We've got a customer who builds shutter and feed-gate drives for barns and sells nearly all of them to one large equipment manufacturer. They face price talks every year, so they need a right-angle DC worm gear motor at a keen mid-range price. It can't be so cheap that units come back. Plan on 50,000 a year. It turns a crank: 9 Nm at 45 rpm, both ways, from 24 V DC, drawing 72 W. Think of 9 kg on a 100 mm arm. Two wires, swapped to reverse. Their controller is fused and limits the current to 25 A, also when it reverses at speed.

It runs up to 30 minutes at a stretch from cold, then about 50% of the time, in barns of up to 40 °C and in frost down to -15 °C. The barns get hosed down, so IP65. Now and then a gate jams, and the drive should survive that until the fuse goes.

It must bolt to the plates they already have, 3 to 11 mm thick with a 25 mm centre hole. Some have three M6 holes on a 72 mm circle, others three on the 50.8 mm wiper-motor circle, turned by 60 degrees from the first, so we need both. Their cranks take a 12 mm shaft with a 4 x 4 x 14 key and an M4 screw in its end, and the shaft has to stand 30 mm out of the mounting face. The space is 230 mm along the motor, 110 mm along the output shaft (shaft included) and 140 mm high, without plug and leads. Keep it under 2 kg, because one person holds it overhead while bolting it up. How you make it and who supplies the parts is up to you.

---

**What 9 Nm asks of the motor**

The output is 9 Nm at 45 rpm, or 42 W, out of 72 W supplied. Worm and motor together may lose only 30 W. With one worm stage the ratio sets the motor's size. At 50:1 the armature would turn at 2,250 rpm and, even at 70% efficiency, would have to give 9 / 50 / 0.7 = 0.26 Nm. At 81:1 it turns at 3,645 rpm. A single-start worm of module 1 on an 8.8 mm pitch diameter has a lead angle of 6.5 degrees. With a polished thread in PTFE grease and friction of 0.055, it passes on tan 6.5 / tan 9.8 = 66%. I count on 65%, so the motor needs 9 / 81 / 0.65 = 0.171 Nm. That is a third less torque, and less iron and copper, so 81:1 it is.

The wheel has 81 teeth at 44 mm centres. Bronze would take a jam more easily, but it needs a casting, machining and a fixing to the shaft. I choose PA6-GF30, moulded straight over a knurl on the output shaft and then hobbed, 13 mm wide. Plastic is the weak partner, so the steel thread is thin and the plastic teeth are thick. The wheel grows by about 0.2 mm when damp and hot. That sets the cold backlash at 0.19 mm and the tip clearance at 0.3 mm.

**Getting the field home**

The rotor is 41 mm across and 45 mm long, with 12 slots and 12 coils of 20 turns. That makes 480 conductors in two paths. Back voltage at 3,645 rpm should be about 21 V, so I need 0.055 Nm per ampere, and that takes 0.055 x 2 pi / 480 = 0.72 mWb per pole. Two ferrite arcs, 4.85 mm thick, 57 mm long and 120 degrees wide, give about 0.32 T over 2,800 mm², or 0.90 mWb. Less some 15% leakage that is 0.76 cold, and about 0.72 warm.

Half of that returns through each side of the can. A 2 mm wall alone, over 64 mm, would have to carry 0.36 mWb / 128 mm² = 2.8 T, which steel cannot do. A 4 mm can would be hard to draw, and heavy where no flux runs. So the can stays at 2 mm and a rolled 2 mm ring, 64 mm long, is bonded inside it. Together they run at 1.4 T.

The controller's 25 A sets the magnet grade. Half the conductors under a pole put 480 x 12.5 / 3 / 2 = 1,000 A across 5.4 mm of magnet and gap. That is 185 kA/m at the magnets' edges, on top of their own demagnetising field. Ferrite loses coercivity in frost, so I take a grade with 385 kA/m and give up some remanence.

The winding is 48 m of 0.56 mm wire in two parallel paths, about 0.84 ohm, or 0.96 with brushes and leads. A cold stall at 24 V therefore draws 25 A. In frost it would draw more, and the controller has to hold it.

**A jam, and three bearings on one shaft**

25 A gives about 1.3 Nm at the armature once the iron starts to saturate. I size the gears for 60 Nm at the output, which is 60 / 0.0408 = 1,470 N of worm thrust. At rated load it is 220 N.

The armature and worm are one C45 shaft. If the worm hung free from the ball bearing 44 mm away, a jam would bend its 6.6 mm neck with about 500 MPa. A sintered bush at the tip brings this down to an estimated 310 MPa. Normalised C45 yields at about 340, too little for a 68 Nm stall, so the bar has to be ordered cold-drawn, at about 500. A sealed 6201 takes the thrust both ways and keeps grease off the commutator. Its 12 mm bore passes over the 11 mm worm, so the rotor can be finished before the bearing goes on. The third bearing sits in the can's nose. The can is a separate part and never lines up exactly, so this bush is a ball that a spring star holds in a cone.

The output shaft runs in two flanged bronze bushes, each 12 mm long, with centres 14.7 mm apart. Wheel and crank load together put up to about 620 N on the inner one: 4 MPa at 0.03 m/s. That is 0.12 MPa m/s, which is mild for sintered bronze that takes about 1.8.

**One casting for two bolt circles**

The housing carries both M6 patterns, the wheel chamber, the worm tunnel and the motor flange. At 50,000 a year it is an A380 die casting with one slide along the armature. In zinc, at 2.4 times the density, a housing of 300 g or more would gain over 400 g and break the 2 kg limit. Six bosses stand round the centre boss, tied by ribs 1.6 mm thick at their tops. The bosses are cored from both ends, and 1.9 mm of metal stays between drill point and core, so no bolt hole opens into the chamber. M6 x 20 bolts reach in 9 mm with an 11 mm plate and 17 mm with a 3 mm plate. The threads are 18 mm deep.

The can is deep-drawn. It fits over an index pin one way round only, which fixes the sense of rotation. The cover is stamped. The ball bearing, seals, magnets, commutator, brushes, breaker, clips and screws are bought.

**Keeping grease, water and current apart**

An O-ring seals the can, a foam gasket the cover, a lip seal the shaft and a grommet the leads. The cover seats on stops, so the 1.5 mm foam is always squeezed to 1 mm. The leads enter a box walled off from the grease. There a thermal breaker opens at 105 °C, and a small heater across its contacts keeps it open until the supply is cut. Two brass blades, moulded into a bush, carry the current through to the brush side, with a push-on socket at each end. All welding and crimping is done on the bench.

**Order of work**

Bushes, pin and blade bush go into the housing first. The finished armature follows, carrying its bearing and brush gear. Four screws, set in from the side, hold the keeper that clamps the bearing. The can comes with its bush and spring star fitted and its ring and magnets cured in. Wheel and shaft enter from the rear, then the seal, washer and push-on ring from the front, then wiring and cover. For service, two screws free the can. The brushes then slide out over the spigot, which ends below them, but a new pigtail has to be joined at the guide's tab.

**Against the brief**

- 9 Nm, both ways: met by calculation, at 0.171 Nm and about 3.1 A. Swapping the two leads reverses it.
- 45 rpm: missed. Warm, (24 - 3.1 x 1.06) / 0.055 = 377 rad/s, or 44 rpm. Cold it is about 43, and 45 comes only when hot. At -15 °C the magnets are some 7% stronger still, which leaves about 41, or 4 / 45 = 9% slow. A turn less on each coil would win it back at room temperature for 5% more current, and two turns less in frost too, for 11%. Which matters more to the buyer, speed or current? The number of turns stays open until we know.
- 72 W: missed. 3.1 A is 75 W, and drag and heat may take it to 3.5 A, or 84 W. Has the buyer's supply that to spare?
- 30 minutes, then 50%, at 40 °C: to be tested. At 3.5 A, some 42 W into roughly 1,000 J/K is 76 K in 30 minutes with no cooling at all, so about 116 °C. With current through it, the breaker is only sure to hold 4 A up to 85. Those 45 K take up 45 x 1,000 / 1,800 = 25 W, so the case must shed the other 17 W. Half duty then leaves 42 / 2 = 21 W to shed all the time. If a sample can't do that below 85 °C, the housing needs cooling fins.
- Jam: missed at full torque. 60 Nm puts 10 kN on the key, 500 to 600 MPa on its sides, so it will bruise. A cold stall may reach 68 Nm, which takes the ball bearing slightly past half its 3.1 kN static rating. The worst of the wheel's teeth sees up to 135 MPa at 60 Nm by estimate. Damp PA6-GF30 bears about 180 at room temperature but far less when hot, so even a rare jam isn't shown to be safe then, and the teeth won't stand running against a stop. Can the buyer's controller hold a jam to 10 A? 10 x 0.055 x 81 x 0.65 = 29 Nm would halve the load on key and teeth, leaving 65 MPa to check against the nylon's hot strength; otherwise a limiter that does so must go in ahead of the plug. Neither catches the blow of the spinning armature, so a sample has to be run into a hard stop. If a stall is left on, the winding may pass its 180 °C class before the breaker opens, so whatever limits the current must also switch it off within 10 s. It must then stay off until a new command, because without supply the breaker cools and closes. A fuse that lets 25 A reversals pass may never go at 10 A, and 10² x 1.2 ohm into 41 J/K of hot copper is 3 K a second. A breaker that closes again by itself could also restart the gate on someone's hand, which is why this one holds itself open.
- IP65 and frost: to be tested.
- Size: met, at 208 x 97 x 125 mm.
- Mass: met, at 1,735 g; grease and leads leave it under 2 kg.
- Plates and crank: met. Both circles are there, the 23.6 mm boss passes the 25 mm hole and the shaft stands out 30 mm.
- Price: not costed. It needs quotes at 50,000 a year.
- No units coming back: not shown. Wear of brushes, wheel and tip bush needs an endurance run, for which the buyer has to name the hours.

Two more weak spots. The drive does not hold a load: 6.5 degrees of lead is more than the running friction angle of 3.3, so it can be driven back under vibration. A hanging gate could drop on someone, so the drive is sold only for gates that have a counterweight or a brake of their own, and its data sheet, still to be written, must say so. The star's push on the rear bush, about 70 N by estimate, depends on bending tolerances and needs measuring.

**Before a gate hangs on it**

The jam limit is not in the model that follows. It has to be worked out with the buyer: either the controller holds a jam to 10 A, switches it off within 10 s and leaves it off until a new command, or a limiter has to be designed that does so in both directions. Until that is settled it holds up the release, and so does the buyer's word that every hanging gate has its counterweight or brake.

design.py (build123d, millimetres) builds the pieces and their assembly, and ends with product, the parts list, where each made piece names the folder of its shop programs. Its other words: bodies: what moves as one, the first standing still; joins: how the copies of a body hold; joints: a tree, each at 0 in the pose drawn; flexible: thin and springy; couples: gears, screws, belts and cables; cables: drawn only; order: each copy with the way it comes from, and how far; show: about six seconds of the product at work; stands: false if it is held, hung or bolted down; mounted: what a wall, door or bench holds; set: formed after fitting; in_place: wound, tied or threaded where it sits; yearly: how many are made in a year; spec: the ratings, loads, sizes and flows of such a product; lead: screwed in along its way; drives: what moves each axis; tools: tool points with their payload. Part 1 of 2:

FILE: design.py
"""Right-angle worm gear motor: 24 V, 9 Nm, 45 rpm, 81:1, IP65."""

from functools import cache
from math import acos, asin, atan, cos, degrees, hypot, pi, radians, sin, tan

from build123d import *


# Gearbox pieces have z along the output shaft, from the worm's plane toward the keyed end, and y up.
# Motor pieces have z along the armature; their stations (_X) count from the output axis.

# Worm stage. A thin steel thread runs between thick plastic teeth; the low pressure angle gives a contact ratio of 2.4.
CENTRES = 44
MODULE, TEETH, PRESSURE_ANGLE = 1, 81, 14.5  # square to the teeth
WORM_PITCH_D, WORM_D, WORM_ROOT_D = 8.8, 11, 6.6  # the crest passes through the ball bearing; a stall bends the root with 310 MPa
WORM_GROOVE_TIP = 1.75  # the groove's width at its bottom
BACKLASH, TIP_CLEARANCE = 0.19, 0.3  # cold and dry; damp and at the breaker's 105 C, the wheel has grown by 0.2 and leaves 0.09 and 0.1
LEAD_ANGLE = degrees(asin(MODULE / WORM_PITCH_D))
LEAD = pi * MODULE / cos(radians(LEAD_ANGLE))
FLANK_SLOPE = tan(radians(PRESSURE_ANGLE)) / cos(radians(LEAD_ANGLE))
WHEEL_PITCH_R = LEAD * TEETH / (2 * pi)
WHEEL_R = CENTRES - WORM_ROOT_D / 2 - TIP_CLEARANCE
WHEEL_ROOT_R = CENTRES - WORM_D / 2 - TIP_CLEARANCE
WHEEL_TOOTH = WORM_GROOVE_TIP + 2 * (CENTRES - WHEEL_PITCH_R - WORM_ROOT_D / 2) * FLANK_SLOPE - BACKLASH  # thickness on the pitch circle
HOB_TIP = LEAD - WHEEL_TOOTH - 2 * (WHEEL_PITCH_R - WHEEL_ROOT_R) * FLANK_SLOPE
WHEEL_WIDTH, WHEEL_RIM_R, WHEEL_WEB, WHEEL_HUB_D = 13, 35.6, 2.4, 19.5
WHEEL_WEB_AT_HUB, WHEEL_CONE_R = 3.4, 26  # the web thickens where the stall torque shears it
WHEEL_RIBS, WHEEL_RIB, WHEEL_RIB_Z = 16, 1.8, 5.5  # deeper at the hub, against the worm's side force

# Housing: levels along the output shaft
DRAFT, STOCK, LEAD_IN = 1, 0.4, 0.5
PARTING_Z, RIM_Z, LUG_Z, PAD_Z, FLOOR_Z, FACE_Z = -8.5, -5, 1, 7, 7.4, 9.5
SHELF_Z, DIP_Z, RIB_Z, MOUNT_Z, NOSE_Z = 16, 23, 33, 34, 37
# Housing: wheel chamber, worm tunnel, terminal box and rim
CHAMBER_R, RIM_R = 44.7, 46.5
CHAMBER_IN_R = 42.1
BOX_LEFT, BOX_RIGHT, BOX_TOP, BOX_WALL, RIM_OUT = -25.7, 33, 73.8, 2.3, 1.8
BOX_FLOOR_Y = 56.2
TUNNEL_R, CREASE_Y = 11.5, 52.6
TROUGH_R, TROUGH_X, THROAT_D, TIP_SEAT_Y = 9, -14.5, 14.6, 38.7
LUG_R, LUG_DRAFT = 4, 4
LUGS = [((47.5, -4.5), 175), ((32, 74.5), 235), ((-38, 31.8), 320)]  # centre, and the way to the wall
LUGS += [((-24, -41.5), 60), ((-29.3, 66), 0)]
RIM_TAB = [(42, -4.5), (51.3, -5), (50, -13.5), (42, -15.5)]
COVER_EDGE_X, COVER_EDGE_Y = 44, 9.3  # where the cover passes the motor flange
# Housing: mounting bosses and their web of ribs
OUTER_PCD, INNER_PCD = 72, 50.8  # 3 x M6 on each; 50.8 is the usual wiper-motor pattern
OUTER_ANGLES, INNER_ANGLES = (30, 150, 270), (90, 210, 330)
BOSS_D, NOSE_D, EJECTOR_D, RIB, BLEND = 11.4, 23.6, 5, 1.6, 1.5
OUTER_DIP, INNER_DIP = (27, 8, 26.6), (26.5, 6, 16)  # degrees from the ejector pad, width at the bottom, at the top
MOUNT_THREAD, MOUNT_THREAD_DEPTH, MOUNT_DRILL, MOUNT_DRILL_DEPTH, MOUNT_SINK = 6, 18, 5, 20, 7.2  # depths
MOUNT_PIN_DEPTH, MOUNT_CORE_Z = 16.5, 11.2  # the bosses are cored from both ends
FIN_X, FIN_TIP_Y, FIN_KNEE_Y = 16, 72, 41
# Housing: motor end
FLANGE_BACK_X, FLANGE_X, FLANGE_R = 42.4, 46, 32.6
SEAM_R, SEAM, SEAM_ANGLES, SEAM_RUN_OUT = 31.2, 1, (95, 184), 5  # the flange's face is set back outside the seal, between the screw corners
INDEX_AT, INDEX_D, INDEX_LENGTH, INDEX_NOTCH = (29.8, 18), 2, 6, 2.5  # the can fits one way round, which fixes the sense of rotation
CAN_SCREW_PCD, CAN_SCREW_ANGLES, CAN_SCREW_BOSS_D, SCREW_BOSS_X = 74, (45, 225), 9, 39
CAN_SCREW_OFFSET = CAN_SCREW_PCD / 2 * cos(radians(45))
SPIGOT_D, SPIGOT_IN_D, SPIGOT_X, WELL_X = 55.85, 53, 52.8, 45  # the spigot ends below the brushes, so that they slide out over it
BEARING_BORE, BEARING_D, BEARING_WIDTH, BEARING_X = 12, 32, 10, 39  # ball bearing 6201, C0 3.1 kN for 1.47 kN of thrust at a stall
BEARING_BOSS_D, BEARING_BOSS_X, CLIP_ROOM_D, CLIP_ROOM_X = 37.4, 35.3, 26, 37.5
KEEPER_X = BEARING_X + BEARING_WIDTH
KEEPER_NIP = 0.2  # the outer ring stands so far proud of the pads, 0.08 at its narrowest, and the screws dish the keeper over it
KEEPER_PAD_X = KEEPER_X - KEEPER_NIP
KEEPER_PCD, KEEPER_ANGLES, KEEPER_BOSS_D, KEEPER_HOLE_DEPTH = 45, (60, 140, 240, 320), 6.4, 7.8
DUCT_R, DUCT_SLOT = 22.5, (11.2, 4.6)  # the current's way from the box to the brushes
RELIEF_R, RELIEF_X = 22.3, 39.6
M3_PILOT, M3_CLEAR, COVER_THREAD, COVER_PILOT, COVER_CLEAR = 2.75, 3.4, 3.5, 3.2, 3.9  # for thread-forming screws DIN 7500
CAN_SCREW, COVER_SCREW, KEEPER_SCREW, PLATE_SCREW = 8, 10, 10, 6  # lengths

# Can
CAN_D, CAN_WALL, CAN_SHOULDER_X, CAN_CORNER = 60, 2, 145.5, 8.5
POCKET_D, POCKET_X, POCKET_CORNER, CONE_D, CONE_ANGLE, CAN_TIP_X = 33, 154, 4.3, 19, 33, 161.5
CAN_THREAD, CAN_SCREW_HOLE = 5, 5.5
CAN_SEAL_BORE, CAN_SEAL_CORD, CAN_SEAL_SEAT = 55, 2.4, 0.98  # the O-ring lies in the bead, round the spigot
CAN_MOUTH = [(1.6, 70), (1.5, -45), (1.5, 65)]  # the bead: radius in the middle of the sheet, and turn, of its three bends

# Output shaft and what sits on it
SHAFT_D, SHAFT_END_Z, SHAFT_REAR_Z, HUB_REAR_Z = 12, 64, -11.2, -10.6
SHAFT_THREAD, SHAFT_SINK, SHAFT_THREAD_DEPTH, SHAFT_DRILL, SHAFT_DRILL_DEPTH = 4, 4.6, 10, 3.3, 13  # depths
KEY_WIDTH, KEY_LENGTH, KEY_SEAT, KEY_Z, KEY_ANGLE = 4, 14, 2.5, 53.5, -30  # DIN 6885 A 4 x 4 x 14
BUSH_D, BUSH_LENGTH, BUSH_FLANGE_D, BUSH_FLANGE = 16, 12, 17.7, 1.5  # each is pressed in up to its flange
SEAL_D, SEAL_WIDTH, SEAL_ROOM, SEAL_LEAD_IN, FLANGE_ROOM_D = 18, 3, 3.3, 0.3, 18.6  # radial shaft seal 12 x 18 x 3
BUSH_SEAT_Z = PAD_Z + BUSH_FLANGE, NOSE_Z - SEAL_ROOM - BUSH_FLANGE
RUNNING_PLAY, BUSH_PRESS, END_PLAY = 0.03, 0.04, 0.1  # end play at each washer
PRESSED_PLAY = RUNNING_PLAY + 0.025  # a bush's bore closes by that much as it is pressed in
WASHER_D, WASHER_BORE, WASHER_T = 21.6, 12.2, 1
HUB_Z = PAD_Z - END_PLAY - WASHER_T
RING_D, RING_TEETH = 21, 6
RING_GROOVE_D, RING_GROOVE, RING_GROOVE_Z = 11.7, 2, 39.7  # takes the push-on ring's teeth
BOLT_LENGTH, BOLT_POSES = 20, [(11, 0), (12.5, 10), (11, 25)]

# Armature
ROD_D, COMMUTATOR_BORE, TIP_D, TAIL_D = 10, 11, 6, 8
BEARING_SEAT_D, COMMUTATOR_SEAT_D, STACK_SEAT_D = BEARING_BORE + 0.01, COMMUTATOR_BORE + 0.03, ROD_D + 0.06  # press fits; the last two over their knurls
TIP_X, WORM_X, WORM_END_X, NECK_X, TAIL_X, TAIL_END_X = -22.5, -11.8, 12, 17, 141, 157.5
NECK_R, RAMP, TAIL_LEAD_IN, SEAT_LEAD_IN = 2, 30, 1.2, 0.2  # the tail finds its bush though the magnets pull it aside by the air gap
TIP_BUSH_D, TIP_BUSH_LENGTH, TIP_DRILL, TIP_FLOOR_X = 9, 10, 8.6, -23.3  # sleeve ISO 2795 6 x 9 x 10, pv 1.2 at rated load
CLIP_T, CLIP_GROOVE_D, CLIP_GROOVE = 1, 11.5, 1.1  # DIN 471 12 x 1
E_CLIP_D, E_CLIP_GROOVE_D, E_CLIP_X = 16, 8, 28  # DIN 6799 8, within reach in the open trough
SPACER_BORE, SPACER_D, SLINGER_D, SLINGER_T = WORM_D + 0.2, 13.4, 18, 1
SPACER_LENGTH = BEARING_X - E_CLIP_X - CLIP_T - 0.05
SLOTS, ROTOR_D, TOOTH, SLOT_ROOT_R, SLOT_TOP_R, SLOT_MOUTH = 12, 41, 2.8, 9.6, 18.9, 2.2
LAMINATIONS, LAMINATION_T, STACK_X = 90, 0.5, 82.5
DIMPLES, DIMPLE_R, DIMPLE_D, DIMPLE = 4, 8, 2, 0.25  # half-sheared interlocks
LOCATOR_R, LOCATOR_HOLE, LOCATOR_D, LOCATOR_LENGTH = 7.3, 1.6, 1.45, 2  # the end insulators' pegs
STACK = LAMINATIONS * LAMINATION_T
INSULATOR_T, SLEEVE_D, SLEEVE_LENGTH, LINER_T, WEDGE_T = 1.2, 13.4, 13, 0.2, 0.5
TIMING_KEY = (2.4, 1.5)  # width and length; it sets the commutator's bars to the slots
WIRE_D, COIL_SPAN, COIL_WIDTH, COIL_HEIGHT, COIL_STEP = 0.56, 5, 6.2, 2.6, 1.5
COMMUTATOR_D, COMMUTATOR_HUB_D, COMMUTATOR_X, COMMUTATOR_LENGTH, BAR_GAP = 22, 18.4, 53.5, 16, 0.5
HOOK_R, HOOK_WIDTH, HOOK_T = 13, 1.8, 1.2
# Field and rear bearing
AIR_GAP, GLUE, MAGNET_ARC, MAGNET_LENGTH, MAGNET_ANGLES = 0.55, 0.05, 120, 57, (90, 270)
FLUX_RING_T, FLUX_RING_LENGTH, FLUX_RING_SEAM = 2, 64, 4  # it ends where the can's corner begins; the seam in degrees
FLUX_RING_R = CAN_D / 2 - CAN_WALL - GLUE
MAGNET_INNER_R, MAGNET_OUTER_R = ROTOR_D / 2 + AIR_GAP, FLUX_RING_R - FLUX_RING_T - GLUE
BALL_D, BALL_LENGTH, BALL_BAND_D, BALL_BAND = 16, 10, 15.6, 5.1
RETAINER_D, RETAINER_BORE, RETAINER_T, RETAINER_FINGERS, RETAINER_ROOT_R, RETAINER_BEND, RETAINER_BEND_R = 24.6, 21.4, 0.4, 6, 10.4, 50, 2
FINGER_WIDTH, FINGER_LENGTH, RETAINER_PRELOAD = 4, 3, 0.3
BARB_ROOT_R, BARB_WIDTH, BARB_BITE = 12.4, 2.5, 0.2
BARB_R = POCKET_D / 2 - CAN_WALL + BARB_BITE
BARB_LENGTH = (BARB_R - BARB_ROOT_R - (RETAINER_BEND_R + RETAINER_T) * sin(radians(RETAINER_BEND))) / cos(radians(RETAINER_BEND))
# Brush gear
KEEPER_T, KEEPER_D, KEEPER_BORE = 3, 52.6, 27
PLATE_T, PLATE_D, PLATE_BORE, PLATE_SCREW_PCD, PLATE_SCREW_ANGLES = 3, 52, 24, 42, (117, 297)  # the screws' tips lie over the well, outside the bearing's boss
PLATE_THREAD, PLATE_X = 3, KEEPER_X + KEEPER_T
BRUSH_X = PLATE_X + PLATE_T
BRUSH_ANGLES, BRUSH_WIDTH, BRUSH_HEIGHT, BRUSH_LENGTH, BRUSH_PLAY = (0, 180), 5, 8, 10, 0.25
GUIDE_T, GUIDE_BEND_R, GUIDE_FROM, GUIDE_TO, GUIDE_FOOT, TERMINAL_AT, TERMINAL_HEIGHT = 0.5, 0.5, 12.5, 20.5, 8.4, 9.2, 7
GUIDE_SLOT, PIGTAIL_SLOT, LEG_SLOT, WELD_Z = 5.5, 1.8, 2, 4.5
STUD_D, STUD_HOLE, STUD_PITCH, STUD_HEAD_D, STUD_HEAD = 2, 2.3, 12, 3.4, 0.8
SPRING_WIRE, SPRING_COIL_R, SPRING_TURNS, SPRING_PITCH, SPRING_PRELOAD = 0.7, 3, 4.25, 0.8, 50
SPRING_LEG, SPRING_TAIL, SPRING_FOOT, POST_D, POST_HEIGHT, POST_HEAD_D, PEG_D = 13.5, 7.5, 0.7, 4.8, 4.5, 6.4, 2
LEG_Z = SPRING_FOOT + SPRING_TURNS * SPRING_PITCH
POST = (COMMUTATOR_D / 2 + BRUSH_LENGTH + SPRING_WIRE / 2 - SPRING_COIL_R, 12.5)
PARKING_PEG = (23.2, 5.5)  # the spring's leg waits behind it until the commutator is in
# Cover and terminal box
GASKET_T, GASKET_GAP, COVER_T, STOP_D = 1.5, 1, 1.5, 5.8  # the cover seats on a stop round each screw and squeezes the foam by a third
COVER_Z = PARTING_Z - GASKET_GAP
DOME_D, DOME_HEIGHT, GROMMET_X, GROMMET_HOLE, LEAD_D, LEAD_PITCH = 66, 2.5, -17, 9, 2.3, 3.6
GROMMET_SQUEEZE, DUCT_BUSH_X = 0.5, 29.5
PLUG_Y, PLUG_LENGTH = 26, 30
BOX_MID_Y = (BOX_FLOOR_Y + BOX_TOP - BOX_WALL) / 2
TAB_WIDTH, TAB_T, TAB_LENGTH, POLE_PITCH = 2.8, 0.8, 6.5, 5  # flat tabs DIN 46244 2.8 x 0.8
SOCKET, SOCKET_X, SOCKET_KEY = (11, 5.4, 13), 29, 1.8  # width, height, length; its mouth in the box; the bevel that keys it
BLADE_X, BLADE_END_X, BLADE_SHOULDER = SOCKET_X - TAB_LENGTH, PLATE_X + TAB_LENGTH, (3.6, 10)
CARRIER_T, CARRIER_WALL, CARRIER_SLIDE, BREAKER, BREAKER_TAB, BREAKER_X = 1.5, 1.8, 8, (16, 6.4, 4), 2, 2.5
CARRIER_WALLS_X = -10.1, SOCKET_X - SOCKET[2] - CARRIER_WALL / 2
HOOK_WINDOW, HOOK_DRAFT, LEAD_GRIP, LEAD_SEAL_D, MOULDED_PLAY = (6, 1.4), 0.6, 1.9, 2, 0.3
LOCK_D, LOCK_HEIGHT, LOCK_AT = 4, 1.5, (10.6, 61)  # a dimple of the cover keeps the carrier plugged in
RED_Y, BLACK_Y, RED_Z, BLACK_Z = CENTRES + DUCT_R, BOX_MID_Y - LEAD_PITCH / 2, POLE_PITCH / 2, -POLE_PITCH / 2


def polar(r, angle):
    return r * cos(radians(angle)), r * sin(radians(angle))


def lean(depth, angle=DRAFT):
    """What the draft takes off a side over that depth."""
    return depth * tan(radians(angle))


def rounded(corners):
    """A polygon whose corners (x, y, radius) are rounded."""
    with BuildSketch() as outline:
        with BuildLine():
            Polyline([c[:2] for c in corners], close=True)
        make_face()
        for x, y, *radius in corners:
            if radius and radius[0]:
                fillet(outline.vertices().sort_by_distance((x, y, 0))[0], radius[0])
    face = outline.face()
    return face if face.normal_at().Z > 0 else -face


def turned(corners):
    """A solid of revolution about z, from the corners (r, z, radius) of its section."""
    with BuildPart() as solid:
        revolve(Plane.XZ * rounded(corners), Axis.Z)
    return solid.part


def drafted(outline, start, end, angle=DRAFT, edge=0):
    """The outline at z = start, narrowing toward z = end, where its edge may be rounded."""
    face = Pos(0, 0, start) * outline.faces()[0]
    if face.normal_at().Z * (end - start) < 0:
        face = -face
    with BuildPart() as solid:
        extrude(face, abs(end - start), taper=angle)
        if edge:
            fillet(solid.faces().sort_by(Axis.Z)[-1 if end > start else 0].edges(), edge)
    return solid.part


def cone(d, start, end, angle=DRAFT, edge=0):
    """A round boss or core pin on the z axis, d across at z = start."""
    return turned([(0, start), (d / 2, start), (d / 2 - lean(abs(end - start), angle), end, edge), (0, end)])


def sleeve(bore, d, length, edge=0.3):
    """A ring on z = 0 with all four edges chamfered."""
    with BuildPart() as ring:
        with BuildSketch():
            Circle(d / 2)
            Circle(bore / 2, mode=Mode.SUBTRACT)
        extrude(amount=length)
        if edge:
            chamfer(ring.edges().filter_by(GeomType.CIRCLE), edge)
    return ring.part


def sintered_sleeve(bore, d, length, edge=0.3, land=0.22):
    """A bush on z = 0 whose chamfers end in a land, so that its punches have no feather edge."""
    inner, outer = bore / 2, d / 2
    end = [(inner, edge), (inner + land, edge), (inner + land + edge, 0), (outer - land - edge, 0), (outer - land, edge), (outer, edge)]
    return turned(end + [(r, length - z) for r, z in reversed(end)])


def flanged_bush(bore, d, edge=0.3, land=0.22):
    """An output bush, with the face of its flange on z = 0."""
    inner, flange = bore / 2, BUSH_FLANGE_D / 2
    with BuildPart() as bush:
        add(sintered_sleeve(bore, d, BUSH_LENGTH))
        add(turned([(inner + land + edge, 0), (flange, 0), (flange, BUSH_FLANGE), (inner + land + edge, BUSH_FLANGE)]))
    return bush.part


# Gear housing


def across_motor(x):
    """The housing's plane square to the armature at station x: u toward the cover, v up."""
    return Plane(origin=(x, CENTRES, 0), x_dir=(0, 0, -1), z_dir=(1, 0, 0))


def gearbox_outline(r, grow, corner):
    """Wheel chamber and terminal box in plan."""
    left, right, top = BOX_LEFT - grow, BOX_RIGHT + grow, BOX_TOP + grow
    with BuildSketch() as outline:
        Circle(r)
        add(rounded([(left, 0), (right, 0), (right, top, 5.5 + grow), (left, top, 3.5 + grow)]))
        fillet(outline.vertices().filter_by_position(Axis.Y, 20, CENTRES), corner)
    return outline.sketch


def lug_outline(centre, way):
    with BuildSketch() as outline:
        with Locations(Location(centre, way)):
            with Locations((2.5, 0)):
                SlotCenterToCenter(5, 2 * LUG_R)
    return outline.sketch


@cache
def rim_outline():
    with BuildSketch() as outline:
        add(gearbox_outline(RIM_R, RIM_OUT, 2))
        add(rounded([(*c, 1) for c in RIM_TAB]))
    return outline.sketch


def chamber_room():
    """Wheel chamber with the corner under the tunnel's throat, in plan."""
    with BuildSketch() as outline:
        Circle(CHAMBER_IN_R)
        add(rounded([(0, 20), (BOX_RIGHT - 3, 20), (BOX_RIGHT - 3, CENTRES - 5, 2), (0, CENTRES - 5)]))
        fillet(outline.vertices().filter_by_position(Axis.X, BOX_RIGHT - 4, BOX_RIGHT).sort_by(Axis.Y)[0], 2)
    return outline.sketch


def tip_seat_outline():
    """The corner of the chamber that is filled to carry the tip bush, at the floor's level."""
    grow = lean(FLOOR_Z + 1 - PARTING_Z, 1.5)
    return rounded([(TROUGH_X - 8, TIP_SEAT_Y - grow), (TROUGH_X + grow, TIP_SEAT_Y - grow), (TROUGH_X + grow, CENTRES), (TROUGH_X - 8, CENTRES)])


def trough_outline(grow=0):
    left, right, low, high = TROUGH_X, BOX_RIGHT - 2.8, CENTRES - TROUGH_R - grow, CENTRES + TROUGH_R + grow
    return rounded([(left, low), (right, low), (right, high), (left, high)])


def box_room():
    left, right, top = BOX_LEFT + BOX_WALL, BOX_RIGHT - BOX_WALL, BOX_TOP - BOX_WALL
    return rounded([(left, BOX_FLOOR_Y, 2), (right, BOX_FLOOR_Y, 2), (right, top, 5), (left, top, 2)])


def rib_cell(inner, outer, posts):
    """The room between the ribs at 30 and 90 degrees and two radii, less the posts (radius, angle, d) at its corners."""
    with BuildSketch() as cell:
        Circle(outer)
        Circle(inner, mode=Mode.SUBTRACT)
        with Locations(polar(RIB, 60)):
            Polygon((0, 0), polar(2 * outer, 30), polar(2 * outer, 90), align=None, mode=Mode.INTERSECT)
        for r, angle, d in posts:
            with Locations(polar(r, angle)):
                Circle(d / 2, mode=Mode.SUBTRACT)
        fillet(cell.vertices(), 1.2)
    return drafted(cell.sketch, RIB_Z, FACE_Z, edge=0.6)


def wall_dip(r, angle, bottom, top):
    """The notch in a ring wall between two posts."""
    spread = (top - bottom) / (RIB_Z - DIP_Z)
    section = rounded([(-bottom / 2, DIP_Z), (bottom / 2, DIP_Z), ((top + spread) / 2, RIB_Z + 1), (-(top + spread) / 2, RIB_Z + 1)])
    with BuildPart() as dip:
        extrude(Plane.YZ.offset(r - 4.5) * section, 7)
    return Rot(0, 0, angle) * dip.part


@cache
def rib_web():
    """Three outer and three inner bosses, tied to the centre boss by six ribs and two ring walls."""
    outer, inner, foot = OUTER_PCD / 2, INNER_PCD / 2, FACE_Z - 0.5
    root = lean(RIB_Z - foot)
    cells = [rib_cell(NOSE_D / 2, inner - RIB / 2, [(inner, 30, EJECTOR_D), (inner, 90, BOSS_D)]),
             rib_cell(inner + RIB / 2, outer - RIB / 2, [(inner, 30, EJECTOR_D), (inner, 90, BOSS_D), (outer, 30, BOSS_D), (outer, 90, EJECTOR_D)])]
    cells += [cell.mirror(Plane.YZ) for cell in cells]
    dips = [wall_dip(outer, 90 - OUTER_DIP[0], *OUTER_DIP[1:]), wall_dip(inner, 30 + INNER_DIP[0], *INNER_DIP[1:])]
    dips += [dip.mirror(Plane.YZ) for dip in dips]
    with BuildSketch() as skin:
        Circle(outer + RIB / 2 + root)
        with Locations([polar(outer, a) for a in OUTER_ANGLES]):
            Circle(BOSS_D / 2 + root)
        with Locations([polar(outer, a) for a in INNER_ANGLES]):
            Circle(EJECTOR_D / 2 + root)
        fillet([v for v in skin.vertices() if abs(hypot(v.X, v.Y) - outer - RIB / 2 - root) < 0.01 and abs(v.Y) > 1], 0.8)
    with BuildPart() as web:
        add(drafted(skin.sketch, foot, RIB_Z))
        with PolarLocations(0, 3):
            add(cells + dips, mode=Mode.SUBTRACT)
        add([cone(NOSE_D, RIB_Z, NOSE_Z + STOCK), *(Pos(x, y) * cone(BOSS_D, RIB_Z, MOUNT_Z + STOCK) for x, y in mounting_holes())])
    return web.part


def web_blend():
    """The fillet between the outer ring wall and the chamber's face."""
    wall = (OUTER_PCD + RIB) / 2 + lean(RIB_Z - FACE_Z)
    toe, top = (wall + BLEND, FACE_Z - 0.1), (wall - 0.1, FACE_Z + BLEND)
    with BuildPart() as blend:
        with BuildSketch(Plane.XZ):
            with BuildLine():
                Polyline(toe, (wall + BLEND, FACE_Z - 0.3), (wall - 0.6, FACE_Z - 0.3), (wall - 0.6, FACE_Z + BLEND), top)
                RadiusArc(toe, top, 1.3 * BLEND)
            make_face()
        revolve(axis=Axis.Z)
    return blend.part


def mounting_holes():
    return [polar(OUTER_PCD / 2, a) for a in OUTER_ANGLES] + [polar(INNER_PCD / 2, a) for a in INNER_ANGLES]


def blade(side_view, length):
    """A drafted rib along x that is RIB thick at the top of the web, from its side view (x, z)."""
    half = RIB / 2
    with BuildPart() as rib:
        extrude(Plane.YZ * rounded([(-half - lean(RIB_Z), 0), (half + lean(RIB_Z), 0), (half - lean(1), RIB_Z + 1), (-half + lean(1), RIB_Z + 1)]), length, both=True)
        extrude(Plane.XZ * rounded(side_view), 3, both=True, mode=Mode.INTERSECT)
    return rib.part


def fin(pad_y, pad_z):
    """A pointed fin from the top of the box over the tunnel to an ejector pad on the outer ring wall."""
    view = [(pad_y, FLOOR_Z), (FIN_TIP_Y, FLOOR_Z), (FIN_TIP_Y - 1, FACE_Z), (CENTRES + 1.2, SHELF_Z), (FIN_KNEE_Y, SHELF_Z), (pad_y + 2, pad_z), (pad_y, pad_z)]
    return Rot(0, 0, 90) * blade(view, FIN_TIP_Y + 1)


def stalk(u, v, d):
    """A boss along the armature, seen end on, with the drafted web that joins it to the parting plane."""
    parting, side = -PARTING_Z, d / 2 * cos(radians(DRAFT))
    start = u - lean(d / 2) * (1 if u < parting else -1)
    wide = side + lean(abs(parting - start))
    with BuildSketch() as outline:
        with Locations((u, v)):
            Circle(d / 2 - 0.01)
        add(rounded([(start, v - side), (parting, v - wide), (parting, v + wide), (start, v + side)]))
    return outline.sketch


def behind_flange(outline, back, front):
    """An outline across the armature from station back to front; its back leans away from the parting both ways."""
    far = 45
    with BuildPart() as block:
        extrude((across_motor(back - 1) * outline).faces(), front - back + 1, dir=(1, 0, 0))
        view = [(back, PARTING_Z), (back + lean(far), PARTING_Z - far), (front + 1, PARTING_Z - far), (front + 1, PARTING_Z + far), (back + lean(far), PARTING_Z + far)]
        extrude(Plane.XZ * rounded(view), 100, both=True, mode=Mode.INTERSECT)
    return block.part


def flange_outline(cast=False):
    """Round, with two square corners for the screws; the casting's flats lean from the parting."""
    r, corner, parting = FLANGE_R, FLANGE_R - CAN_SCREW_OFFSET, -PARTING_Z
    with BuildSketch() as outline:
        with BuildLine():
            if cast:
                bottom, top = (parting, -r - lean(parting + CAN_SCREW_OFFSET, 0.7)), (parting, r + lean(CAN_SCREW_OFFSET - parting, 0.7))
                Polyline((-CAN_SCREW_OFFSET, -r), bottom)
                ThreePointArc(bottom, polar(r + 0.6, -40), (r, 0))
                Polyline(polar(r, 92), top, (CAN_SCREW_OFFSET, r))
                RadiusArc((-r, 0), polar(r, 92), r)
            else:
                Line((-CAN_SCREW_OFFSET, -r), (0, -r))
                RadiusArc((r, 0), (0, -r), r)
                Line((0, r), (CAN_SCREW_OFFSET, r))
                RadiusArc((-r, 0), (0, r), r)
            for way in (1, -1):
                RadiusArc((way * CAN_SCREW_OFFSET, way * r), (way * r, way * CAN_SCREW_OFFSET), corner)
                Line((way * r, way * CAN_SCREW_OFFSET), (way * r, 0))
        make_face()
    return outline.sketch


def worm_tunnel():
    with BuildPart() as tunnel:
        extrude((across_motor(BOX_LEFT) * stalk(0, 0, 2 * TUNNEL_R)).faces(), FLANGE_X - 2 - BOX_LEFT, dir=(1, 0, 0))
        add(drafted(rounded([(BOX_LEFT, 20), (60, 20), (60, 70), (BOX_LEFT, 70)]), PARTING_Z, SHELF_Z), mode=Mode.INTERSECT)
    return tunnel.part


def gearbox_shell():
    """Wheel chamber, tunnel and box, with the rim and lugs for the cover."""
    with BuildPart() as shell:
        add(drafted(gearbox_outline(CHAMBER_R, 0, 3), PARTING_Z, FACE_Z, edge=2.4))
        crease = [(CREASE_Y - 3, FACE_Z + 0.5), (CREASE_Y, FACE_Z - 1.6), (CREASE_Y + 2.6, FACE_Z + 0.5)]
        extrude(Plane.YZ * rounded(crease), 40, both=True, mode=Mode.SUBTRACT)
        with BuildSketch(Plane.XY.offset(FACE_Z)):  # marking pads
            with Locations((-7.5, 60.5)):
                Circle(4.2)
            with Locations((25, 61.5)):
                RectangleRounded(9.5, 4.8, 0.6)
            with Locations((26.5, 68)):
                Circle(2.2)
        extrude(amount=-0.3, mode=Mode.SUBTRACT)
        add([worm_tunnel(), drafted(rim_outline(), PARTING_Z, RIM_Z, 2)])
        add([drafted(lug_outline(centre, way), PARTING_Z, LUG_Z, LUG_DRAFT, 0.4) for centre, way in LUGS])
        with Locations([centre for centre, way in LUGS]):
            add(cone(STOP_D, PARTING_Z, COVER_Z, LUG_DRAFT))
    return shell.part


def tunnel_ribs():
    """Three fins and the shelf that crosses them."""
    pad_y = (OUTER_PCD**2 / 4 - FIN_X**2) ** 0.5
    with BuildPart() as ribs:
        add(fin(OUTER_PCD / 2, RIB_Z))
        with Locations((-FIN_X, 0), (FIN_X, 0)):
            add(fin(pad_y, DIP_Z))
        with Locations((-FIN_X, pad_y), (FIN_X, pad_y)):
            add(cone(EJECTOR_D + 0.5, FLOOR_Z, DIP_Z + 0.1))
        with Locations((0, CENTRES)):
            add(blade([(-FIN_X, FLOOR_Z), (FLANGE_X - 2, FLOOR_Z), (FLANGE_X - 2, SHELF_Z + 6), (22, SHELF_Z), (-FIN_X, SHELF_Z)], FLANGE_X))
    return ribs.part


def motor_flange():
    """Flange and spigot, with the bearing boss, screw bosses and duct behind them."""
    inside = FLANGE_X - 2
    with BuildPart() as flange:
        add(behind_flange(flange_outline(cast=True), FLANGE_BACK_X, FLANGE_X + STOCK))
        add([behind_flange(stalk(*polar(CAN_SCREW_PCD / 2, a), CAN_SCREW_BOSS_D), SCREW_BOSS_X, inside) for a in CAN_SCREW_ANGLES])
        add([behind_flange(stalk(*polar(KEEPER_PCD / 2, a), KEEPER_BOSS_D), SCREW_BOSS_X, inside) for a in KEEPER_ANGLES])
        add(behind_flange(stalk(0, 0, BEARING_BOSS_D), BEARING_BOSS_X, inside))
        extrude((across_motor(BOX_RIGHT - 4) * stalk(-3.4, DUCT_R, DUCT_SLOT[1] + 4.4)).faces(), inside - BOX_RIGHT + 4, dir=(1, 0, 0))
        add(drafted(rounded([(BOX_RIGHT - 3, 14), (inside, 14), (inside, CENTRES + DUCT_R), (BOX_RIGHT - 3, CENTRES + DUCT_R)]), PARTING_Z, RIM_Z - 1))
        add(drafted(rounded([(BOX_RIGHT, 17), (inside, 17), (inside, CENTRES - THROAT_D), (BOX_RIGHT, CENTRES - THROAT_D)]), PARTING_Z, FLOOR_Z))
        add(across_motor(0) * cone(SPIGOT_D + 3 * STOCK, FLANGE_X, SPIGOT_X, 1.5))
        relief = [(BOX_RIGHT + 1, COVER_EDGE_Y - 1), (COVER_EDGE_X + 0.9, COVER_EDGE_Y - 1), (COVER_EDGE_X + 0.9, 16, 2), (COVER_EDGE_X - 4, 25.5), (BOX_RIGHT + 1, 33.8)]
        add(drafted(rounded(relief), PARTING_Z - 28, PARTING_Z), mode=Mode.SUBTRACT)  # room for the cover's edge
    return flange.part


@cache
def housing_outside():
    """The casting as a full body, before the cores hollow it."""
    side_rib = Pos(*polar((OUTER_PCD + BOSS_D) / 2, OUTER_ANGLES[0] + 2)) * cone(3.2, 0, 28, edge=0.5)
    with BuildPart() as body:
        add([gearbox_shell(), motor_flange(), tunnel_ribs(), side_rib])
        add(rib_web() + web_blend())
    return body.part


@cache
def housing_rooms():
    """What the cover side's half of the die cores out."""
    with BuildPart() as rooms:
        add(drafted(chamber_room(), PARTING_Z, FLOOR_Z, 1.5, 1))
        add(drafted(tip_seat_outline(), FLOOR_Z + 1, PARTING_Z, 1.5), mode=Mode.SUBTRACT)
        with BuildPart() as trough:
            with BuildSketch(across_motor(TROUGH_X)):
                add(stalk(0, 0, 2 * TROUGH_R - 0.4))
            extrude(amount=BOX_RIGHT - TROUGH_X)
            add(drafted(trough_outline(1), PARTING_Z, SHELF_Z, 1.5), mode=Mode.INTERSECT)
        add(drafted(box_room(), PARTING_Z, FLOOR_Z, 1.5, 1))
        with Locations(mounting_holes()):
            add(cone(6.6, FLOOR_Z - 1, MOUNT_CORE_Z, 3, 1))
        add(cone(BUSH_D - 0.4, PAD_Z - 1, NOSE_Z + STOCK, 0.55))
        with Locations([centre for centre, way in LUGS]):
            add(cone(COVER_PILOT + 0.05, COVER_Z, LUG_Z, 0.6))
    return rooms.part


@cache
def housing_slide_core():
    """Brush well, bearing seat, throat, tip bore with its lead-in, and duct: the slide along the armature."""
    well, seat = SPIGOT_IN_D / 2 - STOCK, BEARING_D / 2 - STOCK
    with BuildSketch() as pads:
        Circle(BEARING_BOSS_D / 2 + 0.3)
        with Locations([Rot(0, 0, a) for a in KEEPER_ANGLES]):
            with Locations((KEEPER_PCD / 2 - 2, 0)):
                Rectangle(16, KEEPER_BOSS_D)
    with BuildPart() as core:
        add(cone(2 * well + 0.4, SPIGOT_X, WELL_X, 2, 0.8))
        add(drafted(pads.sketch, WELL_X - 0.1, KEEPER_PAD_X + STOCK, 3), mode=Mode.SUBTRACT)
        add(turned([(0, KEEPER_X + 1), (seat + 0.15, KEEPER_X + 1), (seat - 0.1, BEARING_X + STOCK), (CLIP_ROOM_D / 2, BEARING_X + STOCK), (CLIP_ROOM_D / 2 - 0.1, CLIP_ROOM_X),
                    (THROAT_D / 2, CLIP_ROOM_X), (THROAT_D / 2 - 0.17, BOX_RIGHT - 5), (TIP_BUSH_D / 2 + 0.45, TROUGH_X + 0.3),
                    (TIP_BUSH_D / 2 - 0.2, TROUGH_X - 1), (TIP_BUSH_D / 2 - 0.45, TIP_FLOOR_X + STOCK), (0, TIP_FLOOR_X + STOCK)]))
        with BuildSketch(mode=Mode.PRIVATE) as slot:
            SlotOverall(DUCT_SLOT[0] + 0.5, DUCT_SLOT[1] + 0.5)
        with Locations((0, DUCT_R)):
            add(drafted(slot.sketch, WELL_X + 0.5, BOX_RIGHT - 6))
        with Locations((0, -RELIEF_R)):  # cores out the corner between chamber and flange
            add(drafted(slot.sketch, WELL_X + 0.5, RELIEF_X, 3, 1))
    return across_motor(0) * core.part


def mounting_core_pins():
    return [Pos(x, y) * cone(MOUNT_DRILL - 0.4, MOUNT_Z + STOCK, MOUNT_Z - MOUNT_PIN_DEPTH, 1.5) for x, y in mounting_holes()]


@cache
def housing_casting():
    with BuildPart() as casting:
        add(housing_outside())
        add([housing_rooms(), housing_slide_core(), *mounting_core_pins()], mode=Mode.SUBTRACT)
    return casting.part


def tapped_hole(d, depth, drill, drill_depth, sink):
    """A countersunk blind thread below z = 0, with the point of a 140 degree drill."""
    return turned([(0, 1), (sink / 2, 1), (sink / 2, 0), (d / 2, (d - sink) / 2), (d / 2, -depth), (drill / 2, -depth), (drill / 2, -drill_depth), (0, -drill_depth - lean(drill / 2, 20))])


def output_side_cuts():
    """Mounting faces with their M6 threads, and the seat of the output bushes, counterbored for their flanges and the seal."""
    bore, room, seal, wide = BUSH_D / 2, FLANGE_ROOM_D / 2, SEAL_D / 2, NOSE_D / 2 + 0.5
    inner, outer = BUSH_SEAT_Z
    with BuildPart() as cuts:
        with Locations([(x, y, MOUNT_Z) for x, y in mounting_holes()]):
            add(cone(BOSS_D + 1, 0, 1, 0))
            add(tapped_hole(MOUNT_THREAD, MOUNT_THREAD_DEPTH, MOUNT_DRILL, MOUNT_DRILL_DEPTH, MOUNT_SINK))
        add(turned([(0, PAD_Z - 1), (room, PAD_Z - 1), (room, inner), (bore + SEAL_LEAD_IN, inner), (bore, inner + SEAL_LEAD_IN), (bore, outer - SEAL_LEAD_IN), (bore + SEAL_LEAD_IN, outer),
                    (seal, outer), (seal, NOSE_Z - SEAL_LEAD_IN), (seal + SEAL_LEAD_IN, NOSE_Z), (wide, NOSE_Z), (wide, NOSE_Z + 1), (0, NOSE_Z + 1)]))
    return cuts.part


def motor_side_cuts():
    """Flange face, spigot, keeper pads, bearing seat, tip bore and screw holes."""
    spigot, well, seat, over = SPIGOT_D / 2, SPIGOT_IN_D / 2, BEARING_D / 2, SPIGOT_X + 1
    with BuildPart() as cuts:
        with BuildSketch(Plane.XY.offset(FLANGE_X)):
            offset(flange_outline(cast=True), 0.8)
            Circle(spigot + 1, mode=Mode.SUBTRACT)
        extrude(amount=1)
        add(turned([(spigot, FLANGE_X), (spigot + 2, FLANGE_X), (spigot + 2, over), (spigot - LEAD_IN, over), (spigot - LEAD_IN, SPIGOT_X), (spigot, SPIGOT_X - LEAD_IN)]))
        with BuildSketch(Plane.XY.offset(FLANGE_X - SEAM)):
            with BuildLine(mode=Mode.PRIVATE) as way:
                CenterArc((0, 0), SEAM_R + SEAM_RUN_OUT, SEAM_ANGLES[0], SEAM_ANGLES[1] - SEAM_ANGLES[0])
            SlotArc(way.edge(), 2 * SEAM_RUN_OUT)
        extrude(amount=SEAM + 0.5)
        add(turned([(0, BEARING_X), (seat, BEARING_X), (seat, KEEPER_PAD_X - LEAD_IN), (seat + LEAD_IN, KEEPER_PAD_X), (well, KEEPER_PAD_X),
                    (well, SPIGOT_X - LEAD_IN), (well + LEAD_IN, SPIGOT_X), (well + LEAD_IN, over), (0, over)]))
        add([cone(TIP_BUSH_D, TROUGH_X + 1, TIP_X, 0), cone(TIP_DRILL, TROUGH_X, TIP_FLOOR_X, 0)])
        with Locations(INDEX_AT):
            add(cone(INDEX_D, FLANGE_X + 0.5, FLANGE_BACK_X - 0.5, 0))
        with Locations([polar(CAN_SCREW_PCD / 2, a) for a in CAN_SCREW_ANGLES]):
            add(cone(CAN_THREAD, FLANGE_X + 0.5, SCREW_BOSS_X - 0.5, 0))
        with Locations([(*polar(KEEPER_PCD / 2, a), KEEPER_PAD_X - KEEPER_HOLE_DEPTH) for a in KEEPER_ANGLES]):
            add(turned([(0, -lean(M3_PILOT / 2, 20)), (M3_PILOT / 2, 0), (M3_PILOT / 2, KEEPER_HOLE_DEPTH + 1), (0, KEEPER_HOLE_DEPTH + 1)]))
    return across_motor(0) * cuts.part


@cache
def make_housing():
    with BuildPart() as housing:
        add(housing_casting())
        add([output_side_cuts(), motor_side_cuts()], mode=Mode.SUBTRACT)
    return housing.part


# Motor can


def can_mouth_length():
    """From the middle of the flange's sheet to where the wall runs straight."""
    heading = length = 0
    for radius, turn in CAN_MOUTH:
        length += radius * abs(sin(radians(heading + turn)) - sin(radians(heading)))
        heading += turn
    return length


def can_surface(inside, reach):
    """The solid under the can's outer or inner surface, with the flange out to reach; the flange's seat is z = 0."""
    t = CAN_WALL * inside
    side = CAN_WALL / 2 - t
    shoulder, pocket, tip = (x - FLANGE_X - t for x in (CAN_SHOULDER_X, POCKET_X, CAN_TIP_X))
    root = CONE_D / 2 - t * (1 - sin(radians(CONE_ANGLE))) / cos(radians(CONE_ANGLE))
    nose = [(0, tip), (root - lean(tip - pocket, CONE_ANGLE), tip), (root, pocket), (POCKET_D / 2 - t, pocket), (POCKET_D / 2 - t, shoulder),
            (CAN_D / 2 - t, shoulder), (CAN_D / 2 - t, CAN_WALL / 2 + can_mouth_length())]
    radii = [3.2 - t, 1.5 + t, POCKET_CORNER - t, 1.5 + t, CAN_CORNER - t]
    with BuildPart() as solid:
        with BuildSketch(Plane.XZ) as section:
            with BuildLine():
                Polyline(nose)
                at, heading = nose[-1], -90
                for radius, turn in CAN_MOUTH:
                    at = JernArc(at, polar(1, heading), radius - side * turn / abs(turn), turn) @ 1
                    heading += turn
                Polyline(at, (reach, CAN_WALL - t), (reach, -10), (0, -10), nose[0])
            make_face()
            for corner, radius in zip(nose[1:], radii):
                fillet(section.vertices().sort_by_distance((*corner, 0))[0], radius)
        revolve(axis=Axis.Z)
    return solid.part


def make_can():
    with BuildPart() as can:
        add(can_surface(False, 50))
        add(can_surface(True, 51), mode=Mode.SUBTRACT)
        with BuildSketch():
            add(flange_outline())
            with Locations([polar(CAN_SCREW_PCD / 2, a) for a in CAN_SCREW_ANGLES]):
                Circle(CAN_SCREW_HOLE / 2, mode=Mode.SUBTRACT)
            add(notch(INDEX_AT, 0, INDEX_NOTCH, INDEX_NOTCH / 2), mode=Mode.SUBTRACT)
        extrude(amount=CAN_TIP_X, mode=Mode.INTERSECT)
    return can.part


def make_flux_ring():
    """Rolled sleeve that shares the field's return with the can's wall; z = 0 is its middle. Its open seam, on +x, lies behind the middle of a magnet, where no flux crosses."""
    with BuildPart() as ring:
        with BuildSketch(Plane.XZ.rotated((0, 0, FLUX_RING_SEAM / 2))):
            with Locations((FLUX_RING_R, 0)):
                Rectangle(FLUX_RING_T, FLUX_RING_LENGTH, align=(Align.MAX, Align.CENTER))
        revolve(axis=Axis.Z, revolution_arc=360 - FLUX_RING_SEAM)
    return ring.part


def make_magnet():
    """Ferrite arc, symmetric about x."""
    inner, outer = MAGNET_INNER_R, MAGNET_OUTER_R
    with BuildPart() as magnet:
        section = [(inner + 0.8, 0), (outer - 0.8, 0), (outer, 0.8), (outer, MAGNET_LENGTH - 0.8), (outer - 0.8, MAGNET_LENGTH), (inner + 0.8, MAGNET_LENGTH), (inner, MAGNET_LENGTH - 0.8), (inner, 0.8)]
        revolve(Plane.XZ.rotated((0, 0, -MAGNET_ARC / 2)) * rounded(section), Axis.Z, MAGNET_ARC)
    return magnet.part


# The rear bush is a ball that rests in the can's cone and aligns itself
CONE_APEX_X = POCKET_X + (CONE_D / 2 - CAN_WALL / cos(radians(CONE_ANGLE))) / tan(radians(CONE_ANGLE))
BALL_X = CONE_APEX_X - BALL_D / 2 / sin(radians(CONE_ANGLE))


def make_rear_bush(bore=TAIL_D + RUNNING_PLAY):
    """Self-aligning sintered bush, with a cylindrical band round its middle for the die."""
    with BuildPart() as bush:
        Sphere(BALL_D / 2)
        Cylinder(BALL_BAND_D / 2, BALL_LENGTH, mode=Mode.INTERSECT)
        Cylinder(BALL_BAND_D / 2, BALL_BAND)
        with Locations((0, 0, -BALL_LENGTH / 2)):
            add(sintered_sleeve(bore, 2 * BALL_D, BALL_LENGTH), mode=Mode.INTERSECT)
    return bush.part


def strip(start, heading, steps, t):
    """The section of a bent strip whose right-hand face starts at start: a step is a length, or (inner radius, turn to the left)."""
    at, faces = Vector(start), []
    for step in steps:
        way, left = Vector(polar(1, heading)), Vector(polar(1, heading + 90))
        with BuildSketch() as piece:
            with BuildLine():
                if isinstance(step, tuple):
                    radius, turn = step
                    right = JernArc(at, way, radius + t * (turn > 0), turn)
                    other = JernArc(at + left * t, way, radius + t * (turn < 0), turn)
                    heading += turn
                else:
                    right, other = Line(at, at + way * step), Line(at + left * t, at + left * t + way * step)
                Line(right @ 0, other @ 0)
                Line(right @ 1, other @ 1)
            make_face()
        at = right @ 1
        faces.append(piece.face())
    with BuildSketch() as section:
        add(faces)
    return section.sketch


def retainer_flat(finger):
    """Ring with fingers of that length, which point inward from RETAINER_ROOT_R; gives the ring's opening."""
    with BuildSketch() as opening:
        Circle(RETAINER_BORE / 2)
        with PolarLocations(RETAINER_ROOT_R + 1, RETAINER_FINGERS):
            Rectangle(1 + finger, FINGER_WIDTH, align=(Align.MAX, Align.CENTER), mode=Mode.SUBTRACT)
    return opening.sketch

def retainer_outline(barb):
    """Ring with a barb of that length behind each finger, which points outward from BARB_ROOT_R."""
    with BuildSketch() as outline:
        with PolarLocations(0, RETAINER_FINGERS):
            Rectangle(BARB_ROOT_R + barb, BARB_WIDTH, align=(Align.MIN, Align.CENTER))
        Circle(RETAINER_D / 2)
    return outline.sketch


def make_bush_retainer():
    """Spring star: its barbs trail, so that they slide into the can's pocket and lock there; its fingers push the ball into the cone."""
    finger = strip((RETAINER_ROOT_R, RETAINER_T), 180, [(RETAINER_BEND_R, RETAINER_BEND), FINGER_LENGTH], RETAINER_T)
    barb = strip((BARB_ROOT_R, 0), 0, [(RETAINER_BEND_R, -RETAINER_BEND), BARB_LENGTH], RETAINER_T)
    with BuildPart() as retainer:
        with BuildSketch():
            add(retainer_outline(0))
            add(retainer_flat(0), mode=Mode.SUBTRACT)
        extrude(amount=RETAINER_T)
        for k in range(RETAINER_FINGERS):
            for section, width in ((finger, FINGER_WIDTH), (barb, BARB_WIDTH)):
                extrude(Plane.XZ.rotated((0, 0, 360 * k / RETAINER_FINGERS)) * section, width / 2, both=True)
    return retainer.part


# Where the retainer's ring lies when the fingers' tips press on the ball
FINGER_TIP = (RETAINER_ROOT_R - (RETAINER_BEND_R + RETAINER_T) * sin(radians(RETAINER_BEND)) - FINGER_LENGTH * cos(radians(RETAINER_BEND)),
              (RETAINER_BEND_R + RETAINER_T) * cos(radians(RETAINER_BEND)) - RETAINER_BEND_R - FINGER_LENGTH * sin(radians(RETAINER_BEND)))
RETAINER_X = BALL_X - (BALL_D**2 / 4 - FINGER_TIP[0] ** 2) ** 0.5 - FINGER_TIP[1] + RETAINER_PRELOAD


# Armature


def clip_grooves():
    """Start and diameter of the grooves for the E-clip and the circlip; each clip lies against the wall that takes its thrust."""
    return (E_CLIP_X, E_CLIP_GROOVE_D), (KEEPER_X + CLIP_T - CLIP_GROOVE, CLIP_GROOVE_D)


def make_armature_shaft():
    """z is the station. The worm is right-handed, single-start; its groove passes +x at z = 0. Commutator and stack each stop on a shoulder."""
    tip, crest, root, seat, hub, rod, tail = (d / 2 for d in (TIP_D, WORM_D, WORM_ROOT_D, BEARING_SEAT_D, COMMUTATOR_SEAT_D, STACK_SEAT_D, TAIL_D))
    slope = tan(radians(RAMP))
    with BuildPart() as shaft:
        add(turned([(0, TIP_X), (tip - LEAD_IN, TIP_X), (tip, TIP_X + LEAD_IN), (tip, WORM_X), (crest, WORM_X + (crest - tip) * slope), (crest, WORM_END_X),
                    (root, WORM_END_X, NECK_R), (root, NECK_X, NECK_R), (crest, NECK_X + (crest - root) / slope), (crest, BEARING_X), (seat, BEARING_X + 1),
                    (seat, COMMUTATOR_X), (hub, COMMUTATOR_X), (hub, STACK_X - SEAT_LEAD_IN), (hub - SEAT_LEAD_IN, STACK_X), (rod, STACK_X), (rod, TAIL_X - LEAD_IN), (rod - LEAD_IN, TAIL_X),
                    (tail, TAIL_X), (tail, TAIL_END_X - TAIL_LEAD_IN / slope), (tail - TAIL_LEAD_IN, TAIL_END_X), (0, TAIL_END_X)]))
        for start, d in clip_grooves():
            add(Pos(0, 0, start) * sleeve(d, 2 * BEARING_BORE, CLIP_GROOVE, 0), mode=Mode.SUBTRACT)
        with BuildPart(mode=Mode.PRIVATE) as turn:
            flank = lean(crest + 0.2 - root, PRESSURE_ANGLE)
            section = [(root + 0.01, -WORM_GROOVE_TIP / 2), (crest + 0.2, -WORM_GROOVE_TIP / 2 - flank), (crest + 0.2, WORM_GROOVE_TIP / 2 + flank), (root + 0.01, WORM_GROOVE_TIP / 2)]
            with BuildLine() as path:
                Helix(LEAD, LEAD, WORM_PITCH_D / 2)
            sweep(Plane.XZ * rounded(section), path.line, is_frenet=True)
        for k in range(round(WORM_X / LEAD) - 1, round(WORM_END_X / LEAD) + 1):
            add(Pos(0, 0, k * LEAD) * turn.part, mode=Mode.SUBTRACT)
    return shaft.part


def make_bearing_spacer():
    """Carries the thrust from the bearing's inner ring to the E-clip. Its flange, on z = 0, traps it behind the throat and throws off grease."""
    bore, body = SPACER_BORE / 2, SPACER_D / 2
    return turned([(bore, 0), (SLINGER_D / 2, 0), (SLINGER_D / 2, SLINGER_T), (body, SLINGER_T), (body, SPACER_LENGTH), (bore, SPACER_LENGTH)])


def slot_outline(inset=0):
    """An armature slot on +x between two parallel teeth, without its mouth."""
    half = 180 / SLOTS
    with BuildSketch() as slot:
        Circle(SLOT_TOP_R - inset)
        Circle(SLOT_ROOT_R + inset, mode=Mode.SUBTRACT)
        with Locations(((TOOTH / 2 + inset) / sin(radians(half)), 0)):
            Polygon((0, 0), polar(ROTOR_D, -half), polar(ROTOR_D, half), align=None, mode=Mode.INTERSECT)
        fillet(slot.vertices(), 1 - inset)
    return slot.sketch


def open_slot():
    with BuildSketch() as slot:
        add(slot_outline())
        with Locations((ROTOR_D / 2 - 1, 0)):
            Rectangle(4, SLOT_MOUTH)
    return slot.sketch


def armature_star(d, bore):
    with BuildSketch() as star:
        Circle(d / 2)
        Circle(bore / 2, mode=Mode.SUBTRACT)
        with PolarLocations(0, SLOTS):
            add(open_slot(), mode=Mode.SUBTRACT)
    return star.sketch


def dimple_places():
    return [polar(DIMPLE_R, 45 + 360 * k / DIMPLES) for k in range(DIMPLES)]


def locator_places():
    return [(-LOCATOR_R, 0), (LOCATOR_R, 0)]


def make_lamination():
    """Each dimple's peg sits in the pit of the next lamination, so that the stack is one part."""
    with BuildPart() as lamination:
        with BuildSketch():
            add(armature_star(ROTOR_D, ROD_D))
            with Locations(locator_places()):
                Circle(LOCATOR_HOLE / 2, mode=Mode.SUBTRACT)
        extrude(amount=LAMINATION_T)
        with Locations(dimple_places()):
            add(cone(DIMPLE_D, LAMINATION_T, LAMINATION_T + DIMPLE, 0))
            add(cone(DIMPLE_D, 0, DIMPLE, 0), mode=Mode.SUBTRACT)
    return lamination.part


def make_end_insulator():
    """Star that is pegged to the end of the stack, with a sleeve that keeps the coils off the shaft and is keyed to the commutator."""
    width, length = TIMING_KEY
    with BuildPart() as insulator:
        extrude(armature_star(ROTOR_D - 0.6, COMMUTATOR_BORE), INSULATOR_T)
        add(cone(SLEEVE_D, INSULATOR_T, SLEEVE_LENGTH, 0.6))
        with Locations((COMMUTATOR_BORE / 2 - 0.5, 0, SLEEVE_LENGTH)):
            Box((SLEEVE_D - COMMUTATOR_BORE) / 2 + 0.2, width, length, align=(Align.MIN, Align.CENTER, Align.MIN))
        add(cone(COMMUTATOR_BORE + 0.4, SLEEVE_LENGTH + length, 0, 0.6), mode=Mode.SUBTRACT)
        with Locations(locator_places()):
            add(cone(LOCATOR_D, 0, -LOCATOR_LENGTH, edge=0.3))
        with Locations(dimple_places()):
            add(cone(DIMPLE_D + 0.3, 0, DIMPLE + 0.1), mode=Mode.SUBTRACT)
    return insulator.part


def make_slot_liner():
    with BuildPart() as liner:
        with BuildSketch():
            add(slot_outline())
            add(slot_outline(LINER_T), mode=Mode.SUBTRACT)
            with Locations((SLOT_TOP_R, 0)):
                Rectangle(2, SLOT_MOUTH, mode=Mode.SUBTRACT)
        extrude(amount=STACK)
    return liner.part


def lined_slot(wedge):
    """The room inside a liner: the part under the mouth that the wedge takes, or the rest."""
    with BuildSketch() as room:
        add(slot_outline(LINER_T))
        Circle(SLOT_TOP_R - LINER_T - WEDGE_T, mode=Mode.SUBTRACT if wedge else Mode.INTERSECT)
    return room.sketch


def make_slot_wedge():
    with BuildPart() as wedge:
        extrude(lined_slot(wedge=True), STACK)
    return wedge.part


def make_winding():
    """12 coils of 20 turns, 0.56 mm wire, each over five teeth and wound in opposite pairs; z = 0 is the middle of the stack."""
    pitch, middle = 360 / SLOTS, (SLOT_ROOT_R + SLOT_TOP_R) / 2
    end = STACK / 2 + INSULATOR_T
    with BuildPart(mode=Mode.PRIVATE) as end_turn:
        with BuildSketch():
            with BuildLine(mode=Mode.PRIVATE) as way:
                ThreePointArc(polar(middle + 0.6, 0), polar((SLEEVE_D + COIL_WIDTH) / 2 + 0.4, COIL_SPAN * pitch / 2), polar(middle + 0.6, COIL_SPAN * pitch))
            SlotArc(way.edge(), COIL_WIDTH)
        extrude(amount=COIL_HEIGHT)
        chamfer(end_turn.edges().group_by(Axis.Z)[-1], 0.7)
    with BuildPart() as winding:
        parts = []
        for k in range(SLOTS):
            layer = k % (SLOTS // 2)
            parts += [Rot(0, 0, k * pitch) * Pos(0, 0, end + layer * COIL_STEP) * end_turn.part,
                      Rot(180, 0, 0) * Rot(0, 0, -(k + COIL_SPAN) * pitch) * Pos(0, 0, end + layer * COIL_STEP) * end_turn.part]
            rise = end + max(layer, (k - COIL_SPAN) % (SLOTS // 2)) * COIL_STEP + 1
            with BuildPart(mode=Mode.PRIVATE) as side:
                extrude(lined_slot(wedge=False), rise, both=True)
                with Locations((HOOK_R - 1, 0, COMMUTATOR_X + COMMUTATOR_LENGTH - HOOK_T / 2 - STACK_X - STACK / 2)):  # the coil's ends, looped round their bar's hook
                    Cylinder(WIRE_D, STACK / 2, align=(Align.CENTER, Align.CENTER, Align.MIN))
                    Box(2.4 * WIRE_D, HOOK_WIDTH + 2 * WIRE_D, HOOK_T + 2 * WIRE_D)
                    Box(HOOK_R, HOOK_WIDTH, HOOK_T, mode=Mode.SUBTRACT)
            parts.append(Rot(0, 0, k * pitch) * side.part)
        add(parts)
    return winding.part


def make_commutator_hub():
    with BuildPart() as hub:
        add(sleeve(COMMUTATOR_BORE, COMMUTATOR_HUB_D, COMMUTATOR_LENGTH, SEAT_LEAD_IN))
        with Locations((0, 0, COMMUTATOR_LENGTH)):  # notch for the end insulator's key
            Box(SLEEVE_D / 2 + 0.3, TIMING_KEY[0] + 0.1, TIMING_KEY[1] + 0.3, align=(Align.MIN, Align.CENTER, Align.MAX), mode=Mode.SUBTRACT)
    return hub.part


def make_commutator_bar():
    with BuildPart() as bar:
        inner, outer = COMMUTATOR_HUB_D / 2, COMMUTATOR_D / 2
        add(turned([(inner, 0), (outer - LEAD_IN, 0), (outer, LEAD_IN), (outer, COMMUTATOR_LENGTH), (inner, COMMUTATOR_LENGTH)]))
        with BuildSketch():
            with Locations((BAR_GAP / 2 / sin(pi / SLOTS), 0)):
                Polygon((0, 0), polar(COMMUTATOR_D, -180 / SLOTS), polar(COMMUTATOR_D, 180 / SLOTS), align=None)
        extrude(amount=COMMUTATOR_LENGTH, mode=Mode.INTERSECT)
        with Locations((outer - 1, 0, COMMUTATOR_LENGTH)):  # hook
            Box(HOOK_R - outer + 1, HOOK_WIDTH, HOOK_T, align=(Align.MIN, Align.CENTER, Align.MAX))
    return bar.part


def make_circlip():
    """DIN 471 12 x 1, as it sits in its groove."""
    groove = CLIP_GROOVE_D / 2
    with BuildPart() as clip:
        with BuildSketch():
            with Locations((-0.4, 0)):
                Circle(groove + 1.4)
            with Locations((groove + 1.4, -2.1), (groove + 1.4, 2.1)):
                Circle(1.65)
                Circle(0.85, mode=Mode.SUBTRACT)
            Circle(groove, mode=Mode.SUBTRACT)
            with Locations((groove + 1, 0)):
                Rectangle(6, 1, mode=Mode.SUBTRACT)
        extrude(amount=CLIP_T)
    return clip.part


def make_e_clip():
    """DIN 6799 8, open toward +x."""
    groove = E_CLIP_GROOVE_D / 2
    with BuildPart() as clip:
        with BuildSketch():
            Circle(E_CLIP_D / 2)
            Circle(groove, mode=Mode.SUBTRACT)
            Polygon((0, -0.82 * groove), (groove * 0.7, -0.82 * groove), (2 * groove, -1.1 * groove), (2 * groove, 1.1 * groove), (groove * 0.7, 0.82 * groove), (0, 0.82 * groove), align=None, mode=Mode.SUBTRACT)
        extrude(amount=CLIP_T)
    return clip.part


# Brush gear


def notch(centre, angle, width, depth, corner=3.2):
    """A notch that opens outward, round at its bottom; depth is how far its bottom lies inside centre."""
    with BuildSketch() as cut:
        with Locations(Location(centre, angle)):
            with Locations((-depth, 0)):
                RectangleRounded(14, width, min(width / 2 - 0.05, corner), align=(Align.MIN, Align.CENTER))
    return cut.sketch
